Subject: Working motor model for school benches

Hello,

We sell physics equipment to secondary schools. Teachers ask for a desk model of a brushless motor in its simplest form, one that really runs. Pupils sit around it, so they must see every working part from the front and sides while it turns, and see when current flows. It may be started by hand, but must then speed up by itself to at least 3,000 rpm.

It stands indoors on a wooden bench, in rooms of about 25 °C. It has to fit our storage tray: 120 x 75 mm on the bench and 90 mm high, with a mass of 150 g at most. Schools already have our 5 V DC, 1 A adapters with a 5.5 x 2.1 mm plug, centre positive, and it must run from those.

Pupils will lean on it. Allow for 50 N down on the rotor, 50 N sideways at the top of whatever carries it, and 30 N when the plug goes in or out. Nothing may fly off at speed. No surface that can be touched may pass 60 °C, even if somebody holds the rotor or slows it with a finger. We expect 1,000 hours of running in its life. If the electrics fail, we want to change them without breaking the rest.

We plan on 1,000 a year. It should cost no more than €35 to make, including a fair share of any tooling.

Our workshop turns, mills, prints, bends sheet metal, laser-cuts and assembles by hand. Regular suppliers do castings, mouldings, springs, circuit boards, coils, plating and standard parts.

Kind regards,
Purchasing, school equipment

**Design reasoning**

**What a classroom does to a small motor**

The running loads are tiny, so hands set the strength: 50 N on the rotor, 50 N sideways at the top of the frame and 30 N at the plug. For loose parts I take 6,000 rpm, twice the speed asked for. The adapter caps the current at 1 A.

**One coil under a standing wheel**

Three coils around the rotor would start by themselves, but need three windings and three drivers, and they hide the wheel. A hand start is allowed, so one coil is enough, and that serves the €35.

A wheel lying flat on a vertical shaft shows seated pupils only its edge, so the shaft lies level. A coil beside the wheel takes 25 + 25 + 1.5 + 15.9 + 1.6 = 69 mm of the 75 mm depth, and needs a bracket at shaft height. A coil underneath stands on the base.

Feet, base, board, coil and gap then take 8 + 4 + 1.6 + 15.9 + 1.5 = 31 mm. A 60 mm wheel would reach 91 mm, which is too high; 50 mm gives 81 mm.

**When the coil pulls**

Six magnets sit 60° apart, south poles outward, and the coil attracts each one as it approaches. A reed switch would close 300 times a second at 3,000 rpm, over a million times an hour, so a Hall switch senses the magnets without contact. It sits 8 mm behind the coil's axis and should be on from 34° to 4° before a magnet reaches that axis. That is half of each 60° pitch. Eight magnets at 45° would keep the coil on for two thirds of the time, and heat it more.

The board's driver parts are not drawn: a transistor for the coil, a series diode, a comparator that switches the coil off when the thermistor on its winding gets too hot, and a timer that ends any pulse after 0.1 s, so that a held rotor leaves the coil dead. A lamp beside the coil lights with each pulse.

**A winding for a 1 A adapter**

The coil has 12 layers of 36 turns in 0.315 mm copper. At a mean diameter of 17.4 mm that is 432 × π × 17.4 mm = 23.6 m, or 5.2 Ω. The current cannot pass 5 V / 5.2 Ω = 0.96 A. A 2 Ω coil would ask for 2.5 A. There is no iron core, so the wheel does not stick at any angle.

**Magnets that stay in**

Each magnet is 10 x 10 x 3 mm and weighs 2.25 g. At 6,000 rpm it pulls outward with 0.00225 kg × 0.022 m × (628/s)² = 20 N. Glue alone on the rim would have to hold that, so each magnet sits in a closed slot with 0.96 to 1.4 mm of wheel over it. Taken as a 12 mm beam clamped at its ends, the thinnest place sees 20 × 12 / 12 = 20 N mm on 10 × 0.96² / 6 = 1.54 mm³, or 13 MPa. Acrylic breaks near 70 MPa.

A brass wheel would carry on better between pulses, but 17.9 cm³ of brass weighs 152 g, more than the whole allowance. In acrylic it weighs 21 g.

**Shaft and frame**

A 3 mm stainless shaft runs in two 693 ball bearings (3 x 8 x 4 mm), one in each 5 mm upright. The uprights stand 80 mm apart inside, which leaves 34 mm of open view on each side of the wheel. The price is a long, thin shaft.

Each bearing is bonded into its seat against a 1 mm lip on the outer side, and the shaft is bonded into both inner rings, so it cannot wander. The uprights have tabs cemented into slots of the base. Their ears bear on the base above the feet.

**Clear plates and one mould**

Base, uprights, wheel, its two discs and coil spacer are clear acrylic sheet. The laser leaves acrylic edges clear, while it browns polycarbonate, and 1,000 a year needs no tools for flat outlines. Extruded sheet holds 5 mm within 0.25 mm; cast sheet varies far more and would need loose slots. Cut parts are annealed before cementing, or they craze.

Bearing seats are bored, since a laser-cut hole tapers. The wheel's magnet slots are milled for straight walls next to the thin bridge, in one holding with the reamed bore, for balance.

The bobbin needs thin walls, locating pegs, wire slots and a nest for the switch. Building it up from cut pieces would take several cemented joints each time, so it is the one moulded part. Polycarbonate stands the heat of the coil. Shaft, bearings, magnets, feet, socket, lamp, Hall switch, thermistor, header and screws are bought.

**Electrics that come out**

Board, coil, thermistor, switch, lamp and socket form one unit, held by two M2 screws on wave washers. A window in the base, open to the rear, lets the solder joints pass. The unit goes in 1.2 mm high, drops, and slides the last 3 mm forward under the wheel. The switch's leads end 4.6 mm above the board, so a header inside the coil's bore picks them up.

**Order of assembly**

1. Stick the feet under the base and cement the spacer on it.
2. Put the bearings into the uprights and stand these in their slots, all still dry.
3. Glue the magnets into the wheel, cement a disc on each face, hold it between the uprights and slide the shaft through.
4. When it spins freely, cement the tabs and wick adhesive into the bearing seats, the wheel and the inner rings.
5. Wind the bobbin, set the thermistor on the winding in a 5 mm drop of epoxy, as the bare bead would touch it only at a point, solder and test the unit, slide it in and screw it down.

**Check against the brief**

- **Size:** to be checked once the hood asked for below is drawn; it should bring 100 x 60 x 81 mm to some 104 x 62 x 86 mm.
- **Mass:** to be weighed, about 128 g before the hood. A hood of 104 x 62 x 78 mm takes some 320 cm² of sheet, or 38 g at 1 mm, so it must be 0.5 mm polycarbonate, 19 g. That makes 147 g. Whether so thin a hood keeps a leaning hand off the wheel is to be tried.
- **Visibility:** partly met. Wheel, magnets, shaft, coil and switch show through the clear plates, but the switch's leads and header are hidden in the coil's bore. The lamp shows single pulses only at low speed; above some 600 rpm, or 60 pulses a second, it seems to glow steadily. I ask the buyer: is that enough for lessons?
- **Adapter:** met on paper, 0.96 A at most through the coil at 5 V. The board's series diode lowers that to some 0.85 A; with 0.02 A for the lamp, about 0.13 A is left for the timer and for an adapter slightly above 5 V. The socket suits the 5.5 x 2.1 mm plug, but the circuit that takes plus from its centre pin is not drawn yet.
- **3,000 rpm:** to be tested. I estimate 5,000 rpm, but it depends on drag.
- **50 N on the rotor:** missed on paper at the bearings, the rest to be tested. At the wheel's face the shaft sees 25 N × 37 mm / 2.6 mm³ = 356 MPa. Soft 304 would stay bent, so the stock is cold-drawn. The sag is 25 × 37³ / (3 × 193,000 × 3.87) = 0.57 mm, and the gap at the Hall switch is only 0.8 mm. The shaft's ends also tilt by 25 × 37² / (2 × 193,000 × 3.87) = 0.023 rad, or 1.3°, which may dent the bearings' races, as such bearings allow only some 0.2°. Before release the shaft must become thicker or the uprights move closer together; the sizes are still to be worked out, within the 150 g.
- **50 N on the frame:** to be tested. At 54 mm above the base it gives 2,700 N mm: 22 MPa in the upright's tab, and 34 MPa in the base beside the slot if the cement carries nothing. The cemented joint is the unknown.
- **30 N at the plug:** to be tested. Pulling it out loads each screw with 30 × 8.1 / 13 / 2 = 9 N lengthwise and 15 N across; threads and solder joints need a trial.
- **Nothing flies off:** not yet shown for the outward pull, 13 MPa at 6,000 rpm and 15 MPa at the 6,500 rpm that very low drag might allow. That is far from breaking, but under lasting load acrylic can craze from some 10 MPa, and 5,000 rpm already gives 9 MPa. Either the slots move inward for a thicker bridge, or long runs at top speed must prove this one. Glue alone would have to stop a magnet sliding out sideways, and a loose one could hit an eye, so a 1 mm clear disc cemented on each face of the wheel shuts the slots. Both bonds are to be tested. The wheel is cut from sheet that measures 10.1 to 10.5 mm, and is drawn at 10.3 mm: extruded 10 mm sheet may be 9.5 mm thick, and the magnets would then hold the discs off.
- **60 °C:** probably missed in one case until the cut-out is set. I expect 45 to 55 °C when running and a dead coil when held, but 60 to 80 °C if a finger brakes the wheel to a crawl for many minutes. A thermistor on the winding switches the driver off. It must do so before any surface reaches 60 °C; a trial under the hood has to set it, as normal running comes within 5 °C even without one. Should it cut out in normal running, the driver must shorten the pulses, for which the estimated 5,000 rpm leaves room.
- **1,000 hours:** to be tested; only the bearings wear.
- **Replaceable electrics:** met, two screws once the hood is off.
- **€35:** not costed. One coil, laser-cut plates, a single mould and standard parts serve it, but parts, hood, labour and the mould's share have to be added up before release.

Another need is missed: the spinning wheel has no guard, which keeps the view open but lets wheel and shaft catch hair. A clear, vented hood must cover both, shaft ends included, and unscrew for changing the electrics, with openings for the plug and for a finger to start the wheel; it has 9 mm of height left above the wheel, and 22 g. Still to be worked out are how so thin a sheet is folded, joined and screwed on, where vents keep the coil cool, and how a finger gets in while hair stays out.

The model that follows has neither the hood nor the change to shaft or uprights, and no motor may go to a school without both, or before the magnets' hold is proven and the thermistor's cut-out is set.

design.py (build123d, millimetres) builds the pieces and their assembly, and ends with product, the parts list, where each made piece names the folder of its shop programs. Its other words: bodies: what moves as one, the first standing still; joins: how the copies of a body hold; joints: a tree, each at 0 in the pose drawn; flexible: thin and springy; order: each copy with the way it comes from, and how far; show: about six seconds of the product at work; in_place: wound, tied or threaded where it sits; yearly: how many are made in a year; spec: the ratings, loads, sizes and flows of such a product.

FILE: design.py
"""Hall-switched pulse motor: a clear rotor with six magnets turns over one coil."""
from math import cos, pi, radians, sin, tan

from build123d import *


# Feet and base
FOOT_D, FOOT_TIP_D, FOOT_H, FOOT_ROUND = 12, 9.3, 8, 1
FOOT_X, FOOT_Y = 42.5, 23
BASE_L, BASE_W, BASE_T = 100, 60, 4
BASE_TOP = FOOT_H + BASE_T
PLAY = 0.2  # round the magnets and the Hall switch, and between spacer and board
TAB_PLAY = 0.4  # takes extruded sheet (ISO 7823-2, 4.75 to 5.25 thick) and the cut's 0.1; cement fills it
WINDOW_W, WINDOW_FRONT = 13, 2  # room for solder joints under the board, open to the rear so that it slides in
RELIEF_W, RELIEF_L, RELIEF_X, RELIEF_Y = 4, 10, 12.5, 1  # the same under the lamp's joints
WINDOW_ROUND = 1.5

# Uprights
UPRIGHT_T, UPRIGHT_X = 5, 42.5
AXIS_H = 44  # shaft over the base
AXIS_Z = BASE_TOP + AXIS_H
CROWN_R, ROOT_W = 10, 36
EAR_W, EAR_H = 44, 5
TAB_W = 30

# Ball bearing 693 ZZ: 3 x 8 x 4
BEARING_BORE, BEARING_D, BEARING_W, RACE_D = 3, 8, 4, 4.4
SHIELD_D, SHIELD_SINK = 6.8, 0.3
BALL_D, BALL_CIRCLE, BALL_PLAY = 1.6, 5.5, 0.03
BOND = 0.02  # play for adhesive in a round seat
SEAT_D = BEARING_D + BOND  # bored from the inner face, as deep as the bearing is wide
LIP_D = 6.5  # the outer ring stops on this lip
BEARING_X = UPRIGHT_X - (UPRIGHT_T - BEARING_W) / 2

# Shaft and rotor
SHAFT_D = BEARING_BORE - BOND  # stock shaft 3 f8 at its lower limit; slides through rotor and inner rings
SHAFT_L, SHAFT_CHAMFER = 100, 0.3
ROTOR_D, ROTOR_T = 50, 10.3  # 10 mm sheet picked at 10.1 to 10.5, so that the magnets stay under the discs
DISC_T, DISC_BORE = 1, 4  # one on each face shuts the slots; clear of the shaft
ROTOR_BORE = BEARING_BORE  # reamed
MAGNETS, MAGNET_W, MAGNET_ROUND = 6, 10, 0.2
MAGNET_T = 3
MAGNET_R = 22  # axis to a magnet's middle
SLOT_W, SLOT_L = MAGNET_T + PLAY, 12  # the ends centre the magnet within 0.12; milled, so round

# Bobbin
FLANGE_D, FLANGE_T, BOBBIN_H, BOBBIN_BORE = 25, 1.2, 15.9, 11
FLANGE_ROUND, MOUTH_ROUND = 0.4, 0.6
HUB_D, HUB_ROUND = 13.2, 0.25
BORE_DRAFT, FLANGE_DRAFT = 0.5, 1
PEG_D, PEG_H, PEG_X, PEG_HOLE = 2, 1.4, 8.5, 2.1  # two pegs place it on the board
PEGS = [(-PEG_X, 0), (PEG_X, 0)]
NEST_WALL, NEST_H = 1, 0.6  # a low wall places the Hall switch on it
WIRE_SLOT = 1.2  # one in the lower flange for each end of the winding
SPACER_T = 1.5  # just under the board's top

# Winding
WIRE_D, COPPER_D = 0.35, 0.315  # over and under the enamel
WIRE_PITCH, LAYER_TURNS = 0.37, 36
LAYERS = 12
WINDING_D = HUB_D + 2 * LAYERS * WIRE_D
WINDING_H = BOBBIN_H - 2 * FLANGE_T
WIRE_M = LAYERS * LAYER_TURNS * pi * (HUB_D + WINDING_D) / 2 / 1000
COIL_OHMS = round(0.0172 * WIRE_M / (pi * COPPER_D**2 / 4), 1)
# Plus feeds the inner end, so the current runs anticlockwise from above: north pole up, which draws the magnets on.
TAIL_ANGLES, TAIL_R, TAIL_Z, TAIL_BEND = (110, 70), 14.5, 0.3, 0.5  # inner end, outer end
COIL_PADS = [(TAIL_R * cos(radians(angle)), TAIL_R * sin(radians(angle))) for angle in TAIL_ANGLES]

# Thermistor, a bead in a drop of epoxy on the back of the winding
DROP_D = 5
THERMISTOR_D, THERMISTOR_LEAD, THERMISTOR_PITCH = 2.4, 0.3, 1.27
THERMISTOR_Y = (WINDING_D + THERMISTOR_D) / 2 + BOND
THERMISTOR_PADS = [(s * THERMISTOR_PITCH / 2, 14) for s in (-1, 1)]  # between flange and socket

# Circuit board; its origin lies on the coil's axis
BOARD_W, BOARD_T, BOARD_FRONT, BOARD_ROUND = 29, 1.6, -4, 1
BOARD_BACK, BOARD_BACK_ROUND = 29, 5
BOARD_TOP = BASE_TOP + BOARD_T
SCREW_X, SCREW_Y = 11.5, 16
SCREWS = [(-SCREW_X, SCREW_Y), (SCREW_X, SCREW_Y)]
BOARD_HOLE = 2.2  # clearance for M2
WIRE_HOLE, LAMP_HOLE = 0.7, 0.9

# Screw ISO 4762 M2 x 6 on a wave washer DIN 137, which keeps it tight
HEAD_D, HEAD_H, HEAD_ROUND, KEY_AF, KEY_DEPTH = 3.8, 2, 0.2, 1.5, 1.1
THREAD_D, THREAD_PITCH, SCREW_L = 2, 0.4, 6  # in tapped holes of the base
WASHER_D, WASHER_BORE, WASHER_T = 5, 2.2, 0.5

# Hall switch, flat SIP-3 package with leads at 1.27
# It is on while a magnet comes from 34 to 4 degrees behind the coil's axis: 4 early, for the lag of the current.
# The coil's own field adds to the magnet's here, so it switches cleanly.
HALL_W, HALL_L, HALL_T, HALL_BEVEL = 4.1, 3, 1.5, 0.6
HALL_Y = 8  # behind the coil's axis, which sets the way of turning
HALL_PITCH, HALL_LEAD, HALL_LEAD_L, HALL_LEAD_Y = 1.27, 0.4, 15, 3.5
HALL_DROP = HALL_LEAD_L - (HALL_Y - HALL_L / 2 - HALL_LEAD_Y) - HALL_T / 2  # lead tips under the top flange's face
HALL_PADS = [(i * HALL_PITCH, HALL_LEAD_Y) for i in (-1, 0, 1)]  # supply, ground, output

# Female header 1 x 3 at 1.27 for 0.4 square pins; it stands in the bore, and the switch's leads plug 3.8 into it
HEADER_L, HEADER_W, HEADER_H, HEADER_WALL, HEADER_MOUTH = 4.2, 2.2, 8.5, 0.5, 1.1
FORK_W, FORK_DEPTH, FORK_GAP = 0.8, 5.5, 0.2

# Lamp, 5 mm LED with leads at 2.54
LAMP_D, LAMP_L, LAMP_RIM_D, LAMP_RIM_T = 5, 8.6, 5.8, 1
LAMP_PITCH, LAMP_LEAD, LAMP_LEG, LAMP_POST = 2.54, 0.5, 5.5, 3
LAMP_ANVIL = (2, 1.4, 1)
LAMP_X, LAMP_Y, LAMP_H, LAMP_ANGLE = 13.3, -0.6, 1.4, -50
LAMP_PADS = [(LAMP_X, LAMP_Y + s * LAMP_PITCH / 2 / cos(radians(LAMP_ANGLE))) for s in (-1, 1)]
LEAD_BEND, LEAD_OUT = 0.8, 1  # radius of a lead's bend; clipped length under the board

# Barrel socket for a 5.5 x 2.1 plug, mouth to the rear
DC_SOCKET_PIN = 2.0  # centre pin
DC_SOCKET_MOUTH = 6.4  # opening for the plug
DC_SOCKET_WIDE = 9  # body width
DC_SOCKET_HIGH = 11  # height of the front block
DC_SOCKET_BLOCK = 3.5  # length of the front block
DC_SOCKET_LEN = 14.5  # body length
DC_SOCKET_FRONT = 13.7  # from the origin to the front face
DC_SOCKET_AXIS = 6.5  # the plug's axis above the board
DC_SOCKET_DEEP = 9.5  # depth that the plug enters
DC_SOCKET_SLEEVE = 6  # from the origin forward to the sleeve's terminal
DC_SOCKET_SIDE = [4.7, 3]  # the switch's terminal: sideways, forward
DC_SOCKET_TAB = [2.4, 0.4, 3.5]  # terminals: width, thickness, length below the board's top
SOCKET_Y = BASE_W / 2 - DC_SOCKET_FRONT
SOCKET_SLOT = (3, 1)  # plated, for the terminals
SOCKET_SEAT = 0.2  # pushed forward in its slots before it is soldered
SOCKET_PADS = [Location((0, SOCKET_Y)), Location((0, SOCKET_Y + DC_SOCKET_SLEEVE)),
               Location((-DC_SOCKET_SIDE[0], SOCKET_Y + DC_SOCKET_SIDE[1]), 90)]

ON_FLOOR = (Align.CENTER, Align.CENTER, Align.MIN)
HANGING = (Align.CENTER, Align.CENTER, Align.MAX)
UP, DOWN = [0, 0, 1], [0, 0, -1]


def make_base():
    with BuildPart() as base:
        with BuildSketch():
            Rectangle(BASE_L, BASE_W)
            with GridLocations(2 * UPRIGHT_X, 0, 2, 1):
                Rectangle(UPRIGHT_T + TAB_PLAY, TAB_W + TAB_PLAY, mode=Mode.SUBTRACT)
            with Locations((0, WINDOW_FRONT + BASE_W / 2)):
                RectangleRounded(WINDOW_W, BASE_W, WINDOW_ROUND, mode=Mode.SUBTRACT)
            with Locations((RELIEF_X, RELIEF_Y)):
                RectangleRounded(RELIEF_W, RELIEF_L, WINDOW_ROUND, mode=Mode.SUBTRACT)
        extrude(amount=BASE_T)
        with Locations(*SCREWS):
            Hole(THREAD_D / 2)
    return base.part


def make_upright():
    """Lies on its outer face, with the bearing's axis at the origin."""
    root = EAR_H - AXIS_H
    with BuildPart() as upright:
        with BuildSketch():
            with BuildLine():
                crown = CenterArc((0, 0), CROWN_R, 0, 180, mode=Mode.PRIVATE)
                flank = PointArcTangentLine((ROOT_W / 2, root), crown, Side.RIGHT)
                ThreePointArc(flank @ 1, (0, CROWN_R), (-(flank @ 1).X, (flank @ 1).Y))
                mirror(flank, Plane.YZ)
                Line((-ROOT_W / 2, root), (ROOT_W / 2, root))
            make_face()
            with Locations((0, root - EAR_H / 2)):
                Rectangle(EAR_W, EAR_H)
            with Locations((0, -AXIS_H - BASE_T / 2)):
                Rectangle(TAB_W, BASE_T)
        extrude(amount=UPRIGHT_T)
        with Locations((0, 0, UPRIGHT_T)):
            CounterBoreHole(LIP_D / 2, SEAT_D / 2, BEARING_W)
    return upright.part


def make_rotor():
    with BuildPart() as rotor:
        with BuildSketch():
            Circle(ROTOR_D / 2)
            with PolarLocations(MAGNET_R, MAGNETS):
                SlotOverall(SLOT_L, SLOT_W, rotation=90, mode=Mode.SUBTRACT)
        extrude(amount=ROTOR_T)
        Hole(ROTOR_BORE / 2)
    return rotor.part


def make_disc():
    with BuildPart() as disc:
        Cylinder(ROTOR_D / 2, DISC_T, align=ON_FLOOR)
        Hole(DISC_BORE / 2)
    return disc.part


def make_shaft():
    with BuildPart() as shaft:
        Cylinder(SHAFT_D / 2, SHAFT_L, align=ON_FLOOR)
        chamfer(shaft.edges().filter_by(GeomType.CIRCLE), SHAFT_CHAMFER)
    return shaft.part


def make_spacer():
    """A rest under the front of the coil, where it overhangs the board; the coil is not bonded to it."""
    with BuildPart() as spacer:
        Cylinder(FLANGE_D / 2, SPACER_T, align=ON_FLOOR)
        split(bisect_by=Plane.XZ.offset(PLAY - BOARD_FRONT))  # flat against the board
    return spacer.part


def make_spool():
    """The round part of the bobbin."""
    bore, hub, rim = BOBBIN_BORE / 2, HUB_D / 2, FLANGE_D / 2
    rim_t = FLANGE_T - (rim - hub) * tan(radians(FLANGE_DRAFT))
    with BuildPart() as spool:
        with BuildSketch(Plane.XZ) as section:
            Polygon((bore + BOBBIN_H * tan(radians(BORE_DRAFT)), 0), (rim, 0), (rim, rim_t), (hub, FLANGE_T),
                    (hub, BOBBIN_H - FLANGE_T), (rim, BOBBIN_H - rim_t), (rim, BOBBIN_H), (bore, BOBBIN_H), align=None)
            fillet(section.vertices().filter_by_position(Axis.X, hub, hub), HUB_ROUND)
            fillet(section.vertices().group_by(Axis.X)[-1].sort_by(Axis.Y)[1:], FLANGE_ROUND)
            fillet(section.vertices().sort_by(Axis.X)[0], MOUTH_ROUND)
        revolve(axis=Axis.Z)
    return spool.part


def make_bobbin():
    with BuildPart() as bobbin:
        add(make_spool())
        with BuildSketch():
            with Locations(*[Rot(0, 0, angle) for angle in TAIL_ANGLES]):
                Rectangle(TAIL_R, WIRE_SLOT, align=(Align.MIN, Align.CENTER))
            Circle(HUB_D / 2, mode=Mode.SUBTRACT)
        extrude(amount=FLANGE_T + HUB_ROUND, mode=Mode.SUBTRACT)
        with Locations(*PEGS):
            Cylinder(PEG_D / 2, PEG_H, align=HANGING)
        with BuildSketch(Plane.XY.offset(BOBBIN_H)):
            with Locations((0, HALL_Y - HALL_L / 2)):
                Rectangle(HALL_W + PLAY + 2 * NEST_WALL, HALL_L + NEST_WALL, align=(Align.CENTER, Align.MIN))
                Rectangle(HALL_W + PLAY, HALL_L, align=(Align.CENTER, Align.MIN), mode=Mode.SUBTRACT)
        extrude(amount=NEST_H)
    return bobbin.part


def make_tail(radius):
    """An end of the winding: down into its slot, out along it, and through the board."""
    with BuildPart() as tail:
        with BuildLine(Plane.XZ) as path:
            FilletPolyline((radius, FLANGE_T + WIRE_D), (radius, TAIL_Z), (TAIL_R, TAIL_Z), (TAIL_R, -BOARD_T - LEAD_OUT),
                           radius=TAIL_BEND)
        with BuildSketch(Plane(path.line @ 0, z_dir=path.line % 0)):
            Circle(WIRE_D / 2)
        sweep()
    return tail.part


def make_winding():
    """The layers as one ring, with the turns of the outer layer on it, and both ends."""
    hub, outer_layer = HUB_D / 2, (WINDING_D - WIRE_D) / 2
    with BuildPart() as winding:
        with BuildSketch(Plane.XZ) as section:
            with Locations((hub, FLANGE_T)):
                Rectangle(outer_layer - hub, WINDING_H, align=Align.MIN)
            fillet(section.vertices().group_by(Axis.X)[0], HUB_ROUND)
            with Locations((outer_layer, BOBBIN_H / 2)), GridLocations(0, WIRE_PITCH, 1, LAYER_TURNS):
                Circle(WIRE_D / 2)
        revolve(axis=Axis.Z)
        for radius, angle in zip((hub + WIRE_D, outer_layer - 0.7 * WIRE_D), TAIL_ANGLES):
            add(make_tail(radius), rotation=(0, 0, angle))
    return winding.part


def make_board():
    with BuildPart() as board:
        with BuildSketch() as outline:
            with Locations((0, (BOARD_FRONT + BOARD_BACK) / 2)):
                Rectangle(BOARD_W, BOARD_BACK - BOARD_FRONT)
            fillet(outline.vertices().group_by(Axis.Y)[0], BOARD_ROUND)
            fillet(outline.vertices().group_by(Axis.Y)[-1], BOARD_BACK_ROUND)
            with Locations(*SOCKET_PADS):
                SlotOverall(*SOCKET_SLOT, mode=Mode.SUBTRACT)
        extrude(amount=BOARD_T)
        with Locations(*SCREWS):
            Hole(BOARD_HOLE / 2)
        with Locations(*PEGS):
            Hole(PEG_HOLE / 2)
        with Locations(*HALL_PADS, *COIL_PADS, *THERMISTOR_PADS):
            Hole(WIRE_HOLE / 2)
        with Locations(*LAMP_PADS):
            Hole(LAMP_HOLE / 2)
    return board.part


def make_foot():
    with BuildPart() as foot:
        Cone(FOOT_TIP_D / 2, FOOT_D / 2, FOOT_H, align=ON_FLOOR)
        fillet(foot.edges().group_by(Axis.Z)[0], FOOT_ROUND)
    return foot.part


def make_magnet():
    with BuildPart() as magnet:
        Box(MAGNET_T, MAGNET_W, MAGNET_W)
        fillet(magnet.edges(), MAGNET_ROUND)
    return magnet.part


def make_outer_ring():
    """With its shields, and the row of balls as one ring."""
    with BuildPart() as ring:
        Cylinder(BEARING_D / 2, BEARING_W)
        with Locations(Plane.XY.offset(BEARING_W / 2), Plane.YX.offset(BEARING_W / 2)):
            Cylinder(SHIELD_D / 2, SHIELD_SINK, align=HANGING, mode=Mode.SUBTRACT)
        Hole(RACE_D / 2 + BALL_PLAY)
        Torus(BALL_CIRCLE / 2, BALL_D / 2)
    return ring.part


def make_inner_ring():
    with BuildPart() as ring:
        Cylinder(RACE_D / 2, BEARING_W)
        Torus(BALL_CIRCLE / 2, BALL_D / 2 + BALL_PLAY, mode=Mode.SUBTRACT)
        Hole(BEARING_BORE / 2)
    return ring.part


def make_screw():
    with BuildPart() as screw:
        Cylinder(HEAD_D / 2, HEAD_H, align=ON_FLOOR)
        fillet(screw.edges().group_by(Axis.Z)[-1], HEAD_ROUND)
        Cylinder(THREAD_D / 2, SCREW_L, align=HANGING)
        with BuildSketch(Plane.XY.offset(HEAD_H)):
            RegularPolygon(KEY_AF / 2, 6, major_radius=False)
        extrude(amount=-KEY_DEPTH, mode=Mode.SUBTRACT)
    return screw.part


def make_washer():
    with BuildPart() as washer:
        Cylinder(WASHER_D / 2, WASHER_T, align=ON_FLOOR)
        Hole(WASHER_BORE / 2)
    return washer.part


def make_lead(side, *points):
    """A square lead, bent once."""
    with BuildPart() as lead:
        with BuildLine() as path:
            FilletPolyline(*points, radius=LEAD_BEND)
        with BuildSketch(Plane(path.line @ 0, z_dir=path.line % 0)):
            Rectangle(side, side)
        sweep()
    return lead.part


def make_hall_switch():
    with BuildPart() as body:
        Box(HALL_W, HALL_L, HALL_T, align=ON_FLOOR)
        chamfer(body.edges().filter_by(Axis.Y).group_by(Axis.Z)[-1], HALL_BEVEL)
    return body.part


def make_hall_leads():
    """Forward over the mouth of the bore, then down it into the header."""
    with BuildPart() as leads:
        for x, y in HALL_PADS:
            add(make_lead(HALL_LEAD, (x, -HALL_L / 2, HALL_T / 2), (x, y - HALL_Y, HALL_T / 2), (x, y - HALL_Y, -HALL_DROP)))
    return leads.part


def make_header():
    with BuildPart() as strip:
        with Locations((0, HALL_LEAD_Y)):
            Box(HEADER_L, HEADER_W, HEADER_H, align=ON_FLOOR)
        with Locations(*[(x, y, HEADER_H / 2) for x, y in HALL_PADS]):
            Box(FORK_W, FORK_W, HEADER_H - 2 * HEADER_WALL, mode=Mode.SUBTRACT)
            Box(HALL_LEAD, HALL_LEAD, HEADER_H, mode=Mode.SUBTRACT)
        with BuildSketch(Plane.XY.offset(HEADER_H)), Locations(*HALL_PADS):
            Rectangle(HEADER_MOUTH, HEADER_MOUTH)
        extrude(amount=-HEADER_WALL, taper=30, mode=Mode.SUBTRACT)  # leads the pins in
    return strip.part


def make_header_contacts():
    """Spring forks, which close narrower than the leads, with their pins through the board."""
    with BuildPart() as contacts:
        with Locations(*[(x, y, HEADER_WALL) for x, y in HALL_PADS]):
            Box(FORK_W, FORK_W, HEADER_H - 2 * HEADER_WALL, align=ON_FLOOR)
            Box(HALL_LEAD, HALL_LEAD, HEADER_WALL + BOARD_T + LEAD_OUT, align=HANGING)
        with Locations((0, HALL_LEAD_Y, HEADER_H - HEADER_WALL)):
            Box(HEADER_L, FORK_GAP, FORK_DEPTH, align=HANGING, mode=Mode.SUBTRACT)
    return contacts.part


def make_thermistor():
    """With its drop of epoxy, which follows the winding."""
    with BuildPart() as bead:
        with Locations((0, THERMISTOR_Y, BOBBIN_H / 2)):
            Sphere(THERMISTOR_D / 2)
        with Locations(Location((0, THERMISTOR_Y, BOBBIN_H / 2), (90, 0, 0))):
            Cylinder(DROP_D / 2, THERMISTOR_D, align=ON_FLOOR)
        Cylinder(WINDING_D / 2 + BOND, BOBBIN_H, align=ON_FLOOR, mode=Mode.SUBTRACT)
        add(make_thermistor_leads(), mode=Mode.SUBTRACT)
    return bead.part


def make_thermistor_leads():
    """Out past the lower flange, then down through the board."""
    with BuildPart() as leads:
        for x, y in THERMISTOR_PADS:
            add(make_lead(THERMISTOR_LEAD, (x, THERMISTOR_Y, BOBBIN_H / 2), (x, y, BOBBIN_H / 2), (x, y, -BOARD_T - LEAD_OUT)))
    return leads.part


def make_lamp():
    with BuildPart() as lamp:
        with BuildSketch(Plane.YZ.offset(LAMP_LEG)):
            Circle(LAMP_D / 2)
        extrude(amount=LAMP_L - LAMP_D / 2)
        with Locations((LAMP_LEG + LAMP_L - LAMP_D / 2, 0)):
            Sphere(LAMP_D / 2)
        with BuildSketch(Plane.YZ.offset(LAMP_LEG)):
            Circle(LAMP_RIM_D / 2)
        extrude(amount=LAMP_RIM_T)
        add(make_lamp_leads(), mode=Mode.SUBTRACT)
    return lamp.part


def make_lamp_leads():
    """Cast into the lens, and bent down along the board's edge, so one is longer than the other."""
    with BuildPart() as leads:
        for y in (-LAMP_PITCH / 2, LAMP_PITCH / 2):
            x = y * tan(radians(LAMP_ANGLE))
            add(make_lead(LAMP_LEAD, (LAMP_LEG + LAMP_POST, y, 0), (x, y, 0), (x, y, -LAMP_H - BOARD_T - LEAD_OUT)))
            with Locations((LAMP_LEG + LAMP_POST, y)):
                Box(*LAMP_ANVIL)
    return leads.part

def make_dc_socket_body():
    back = DC_SOCKET_LEN - DC_SOCKET_FRONT
    with BuildPart() as body:
        with Locations((0, DC_SOCKET_BLOCK / 2 - DC_SOCKET_FRONT, DC_SOCKET_HIGH / 2)):
            Box(DC_SOCKET_WIDE, DC_SOCKET_BLOCK, DC_SOCKET_HIGH)
        with Locations((0, back, DC_SOCKET_AXIS / 2)):
            Box(DC_SOCKET_WIDE, DC_SOCKET_LEN - 1, DC_SOCKET_AXIS, align=(Align.CENTER, Align.MAX, Align.CENTER))
        with Locations(Location((0, back, DC_SOCKET_AXIS), (90, 0, 0))):
            Cylinder(0.9 * (DC_SOCKET_HIGH - DC_SOCKET_AXIS), DC_SOCKET_LEN - 1, align=(Align.CENTER, Align.CENTER, Align.MIN))  # round back
        with Locations(Location((0, -DC_SOCKET_FRONT, DC_SOCKET_AXIS), (90, 0, 0))):
            Cylinder(DC_SOCKET_MOUTH / 2, DC_SOCKET_DEEP, align=(Align.CENTER, Align.CENTER, Align.MAX), mode=Mode.SUBTRACT)
        side, ahead = DC_SOCKET_SIDE
        with Locations((side, -ahead, 0)):
            Box(2 * DC_SOCKET_TAB[1], DC_SOCKET_TAB[0], 2 * DC_SOCKET_TAB[2], mode=Mode.SUBTRACT)  # room for the switch's terminal
    return body.part


def make_dc_socket_metal():
    wide, thick, long = DC_SOCKET_TAB
    side, ahead = DC_SOCKET_SIDE
    with BuildPart() as metal:
        with Locations(Location((0, DC_SOCKET_DEEP - DC_SOCKET_FRONT, DC_SOCKET_AXIS), (90, 0, 0))):
            Cylinder(DC_SOCKET_PIN / 2, DC_SOCKET_DEEP - 1, align=(Align.CENTER, Align.CENTER, Align.MIN))
            fillet(metal.edges().group_by(Axis.Y)[0], 0.3 * DC_SOCKET_PIN)
        with Locations((0, 0, -long / 2), (0, -DC_SOCKET_SLEEVE, -long / 2)):
            Box(wide, thick, long)
        with Locations((side, -ahead, 0)):
            Box(thick, wide, 2 * long)
    return metal.part


def copies(name, count):
    return [f"{name}-{i + 1}" for i in range(count)]

if __name__ == "__main__":
    upright, foot, magnet, disc = make_upright(), make_foot(), make_magnet(), make_disc()
    outer_ring, inner_ring, screw, washer = make_outer_ring(), make_inner_ring(), make_screw(), make_washer()
    on_axis = Plane.YZ.shift_origin((0, 0, AXIS_Z)).location
    on_rotor = on_axis * Rot(0, 0, 90)
    at_bearings = [Rot(0, 0, turn) * on_axis * Pos(0, 0, -BEARING_X) for turn in (0, 180)]
    on_board = Pos(0, 0, BOARD_TOP)
    at_hall = Pos(0, HALL_Y, BOARD_TOP + BOBBIN_H)
    at_lamp = Pos(LAMP_X, LAMP_Y, BOARD_TOP + LAMP_H) * Rot(0, 0, LAMP_ANGLE)
    at_socket = Pos(0, SOCKET_Y - SOCKET_SEAT, BOARD_TOP) * Rot(0, 0, 180)
    assembly = Compound(children=[
        Pos(0, 0, FOOT_H) * make_base(),  # Base
        *[place * foot for place in GridLocations(2 * FOOT_X, 2 * FOOT_Y, 2, 2)],  # Foot
        *[place * Pos(0, 0, BEARING_W / 2 - UPRIGHT_T) * upright for place in at_bearings],  # Upright
        *[place * outer_ring for place in at_bearings],  # Bearing outer ring
        *[place * inner_ring for place in at_bearings],  # Bearing inner ring
        on_axis * Pos(0, 0, -SHAFT_L / 2) * make_shaft(),  # Shaft
        on_rotor * Pos(0, 0, -ROTOR_T / 2) * make_rotor(),  # Rotor
        *[on_rotor * place * magnet for place in PolarLocations(MAGNET_R, MAGNETS)],  # Magnet
        *[on_rotor * Pos(0, 0, z) * disc for z in (-ROTOR_T / 2 - DISC_T, ROTOR_T / 2)],  # Disc
        Pos(0, 0, BASE_TOP) * make_board(),  # Circuit board
        Pos(0, 0, BASE_TOP) * make_spacer(),  # Coil spacer
        on_board * make_bobbin(),  # Bobbin
        on_board * make_winding(),  # Winding
        on_board * make_thermistor(),  # Thermistor
        on_board * make_thermistor_leads(),  # Thermistor leads
        on_board * make_header(),  # Header
        on_board * make_header_contacts(),  # Header contacts
        at_hall * make_hall_switch(),  # Hall switch
        at_hall * make_hall_leads(),  # Hall switch leads
        at_lamp * make_lamp(),  # Lamp
        at_lamp * make_lamp_leads(),  # Lamp leads
        at_socket * make_dc_socket_body(),  # Power socket
        at_socket * make_dc_socket_metal(),  # Power socket contacts
        *[Pos(x, y, BOARD_TOP) * washer for x, y in SCREWS],  # Wave washer
        *[Pos(x, y, BOARD_TOP + WASHER_T) * screw for x, y in SCREWS],  # Screw
    ])

ENAMEL = "#8c2a14 paint"
BEARING = "ball bearing 693 ZZ, 3 x 8 x 4"
HALL = "unipolar Hall switch A1123, SIP-3, 3 to 24 V, 28 mT on and 22 mT off"
HEADER = "pin header, female 1x3, 1.27 mm pitch, 8.5 mm high"
LAMP = "LED 5 mm, water-clear, blue, 3 V 20 mA"
THERMISTOR = "NTC thermistor 10 kOhm 1%, epoxy bead 2.4, leads 0.3"
SOCKET = "DC barrel socket 5.5 x 2.1, for boards, 24 V 2.5 A"

product = {
    "name": "Hall-switched pulse motor model",
    "yearly": 1000,
    "pieces": {
        "Base": {"folder": "base", "material": "acrylic", "finish": "clear"},
        "Upright": {"folder": "upright", "material": "acrylic", "finish": "clear"},
        "Rotor": {"folder": "rotor", "material": "acrylic", "finish": "clear"},
        "Disc": {"folder": "disc", "material": "acrylic", "finish": "clear"},
        "Coil spacer": {"folder": "spacer", "material": "acrylic", "finish": "clear"},
        "Bobbin": {"folder": "bobbin", "material": "PC", "finish": "clear"},
        "Winding": {"folder": "winding", "material": "copper", "finish": ENAMEL},
        "Circuit board": {"folder": "board", "material": "FR4", "finish": "dark grey plastic"},
        "Shaft": {"bought": "cold-drawn stainless steel shaft 3 f8 x 100, ground and chamfered", "material": "stainless steel 304", "finish": "stainless steel", "grams": 5.5},
        "Foot": {"bought": "self-adhesive translucent foot 12 x 8", "material": "polyurethane", "finish": "#dcd9d0 rubber", "grams": 0.8},
        "Magnet": {"bought": "neodymium block magnet N35, 10 x 10 x 3 (+/-0.05), south pole outward", "material": "neodymium", "finish": "nickel", "grams": 2.25},
        "Bearing outer ring": {"bought": BEARING, "material": "bearing steel 100Cr6", "finish": "steel", "grams": 0.6},
        "Bearing inner ring": {"bought": BEARING, "material": "bearing steel 100Cr6", "finish": "steel", "grams": 0.2},
        "Hall switch": {"bought": HALL, "material": "epoxy", "finish": "black plastic", "grams": 0.05},
        "Hall switch leads": {"bought": HALL, "material": "copper", "finish": "dark grey metal", "grams": 0.07},
        "Header": {"bought": HEADER, "material": "pbt", "finish": "black plastic", "grams": 0.1},
        "Header contacts": {"bought": HEADER, "material": "phosphor bronze", "finish": "tin", "grams": 0.05, "flexible": True},
        "Lamp": {"bought": LAMP, "material": "epoxy", "finish": "clear", "grams": 0.2},
        "Lamp leads": {"bought": LAMP, "material": "copper", "finish": "tin", "grams": 0.03},
        "Thermistor": {"bought": THERMISTOR, "material": "epoxy", "finish": "black plastic", "grams": 0.05},
        "Thermistor leads": {"bought": THERMISTOR, "material": "copper", "finish": "tin", "grams": 0.02},
        "Power socket": {"bought": SOCKET, "material": "pbt", "finish": "black plastic", "grams": 1.2},
        "Power socket contacts": {"bought": SOCKET, "material": "brass, nickel-plated", "finish": "nickel", "grams": 0.4},
        "Screw": {"bought": "ISO4762 M2x6", "finish": "stainless steel"},
        "Wave washer": {"bought": "DIN137 M2", "finish": "stainless steel"},
    },
    "bodies": {"frame": ["Base-1"],
               "rotor": ["Shaft-1", "Rotor-1", *copies("Magnet", MAGNETS), *copies("Disc", 2), *copies("Bearing inner ring", 2)]},
    "joins": [
        *[[foot, "Base-1", "glue"] for foot in copies("Foot", 4)],
        *[[f"Upright-{i}", "Base-1", "glue"] for i in (1, 2)],
        *[[f"Bearing outer ring-{i}", f"Upright-{i}", "glue"] for i in (1, 2)],
        *[[f"Bearing inner ring-{i}", "Shaft-1", "glue"] for i in (1, 2)],
        ["Rotor-1", "Shaft-1", "glue"],
        *[[magnet, "Rotor-1", "glue"] for magnet in copies("Magnet", MAGNETS)],
        *[[disc, "Rotor-1", "glue"] for disc in copies("Disc", 2)],
        ["Coil spacer-1", "Base-1", "glue"],
        ["Bobbin-1", "Circuit board-1", "glue"],
        ["Winding-1", "Bobbin-1", "linked"],
        ["Thermistor-1", "Winding-1", "glue"],
        ["Hall switch-1", "Bobbin-1", "glue"],
        ["Header contacts-1", "Hall switch leads-1", "clamp"],
        *[[leads, "Circuit board-1", "solder"] for leads in ("Winding-1", "Thermistor leads-1", "Header contacts-1", "Lamp leads-1", "Power socket contacts-1")],
    ],
    "joints": [{"name": "spin", "type": "hinge", "on": "frame", "moves": "rotor", "at": [0, 0, AXIS_Z], "axis": [-1, 0, 0]}],
    "order": [
        {"put": ["Base-1"]},
        {"put": copies("Foot", 4), "from": DOWN, "travel": 10},
        {"put": ["Coil spacer-1"], "from": UP, "travel": 10},
        *[{"group": f"stand {i}", "steps": [
            {"put": [f"Upright-{i}"]},
            {"put": [f"Bearing outer ring-{i}", f"Bearing inner ring-{i}"], "from": [inward, 0, 0], "travel": 10}]}
          for i, inward in ((1, 1), (2, -1))],
        {"put": ["@stand 1", "@stand 2"], "from": UP, "travel": 10},  # dry; the slots set the span
        {"group": "wheel", "steps": [
            {"put": ["Rotor-1"]},
            {"put": copies("Magnet", MAGNETS), "from": [1, 0, 0], "travel": 15},
            {"put": ["Disc-1"], "from": [-1, 0, 0], "travel": 10},
            {"put": ["Disc-2"], "from": [1, 0, 0], "travel": 10}]},
        {"put": ["@wheel"], "from": UP, "travel": 30},
        # The dry shaft lines the bearings up. Once it spins freely, the tabs are cemented and a drop is wicked into each seat.
        {"put": ["Shaft-1"], "from": [1, 0, 0], "travel": 100},
        {"group": "coil", "steps": [
            {"put": ["Bobbin-1"]},
            {"put": ["Winding-1"], "in_place": "wound"},
            {"put": ["Thermistor-1", "Thermistor leads-1"], "from": [0, 1, 0], "travel": 10}]},
        {"group": "driver", "steps": [  # soldered from the board's open underside, and tried with a magnet
            {"put": ["Circuit board-1"]},
            {"put": ["Header-1", "Header contacts-1"], "from": UP, "travel": 10},
            {"put": ["Power socket-1", "Power socket contacts-1"], "from": UP, "travel": 10},
            {"put": ["Lamp-1", "Lamp leads-1"], "from": UP, "travel": 10},
            {"put": ["@coil"], "from": UP, "travel": 20},
            {"put": ["Hall switch-1", "Hall switch leads-1"], "from": UP, "travel": 25}]},
        {"put": ["@driver"], "path": [[0, 3, 0], [0, 0, 1.2], [0, 45, 0]]},  # under the rotor from the rear; only the screws hold it
        {"put": copies("Wave washer", 2), "from": UP, "travel": 15},
        {"put": copies("Screw", 2), "from": UP, "travel": 15},
    ],
    "show": [{"light": True, "seconds": 0.5},
             {"move": {"spin": 180}, "seconds": 1.5, "steady": True},
             {"move": {"spin": 720}, "seconds": 1.5, "steady": True},
             {"move": {"spin": 2880}, "seconds": 2.5, "steady": True}],
    "spec": {"size": [100, 60, 80], "grams": 128, "volts": 5, "watts": 3,  # 1.2 W at speed, 2 W when slow, coil off when held; 0.85 A pulses, for a 1 A supply
             "loads": [{"on": "Rotor-1", "newtons": 50, "way": DOWN},  # a hand on the rotor
                       {"on": "Upright-1", "newtons": 50, "way": [1, 0, 0], "at": [-UPRIGHT_X, 0, AXIS_Z + CROWN_R / 2]},  # a knock
                       {"on": "Power socket-1", "newtons": 30, "way": [0, -1, 0]}]},  # the plug
}
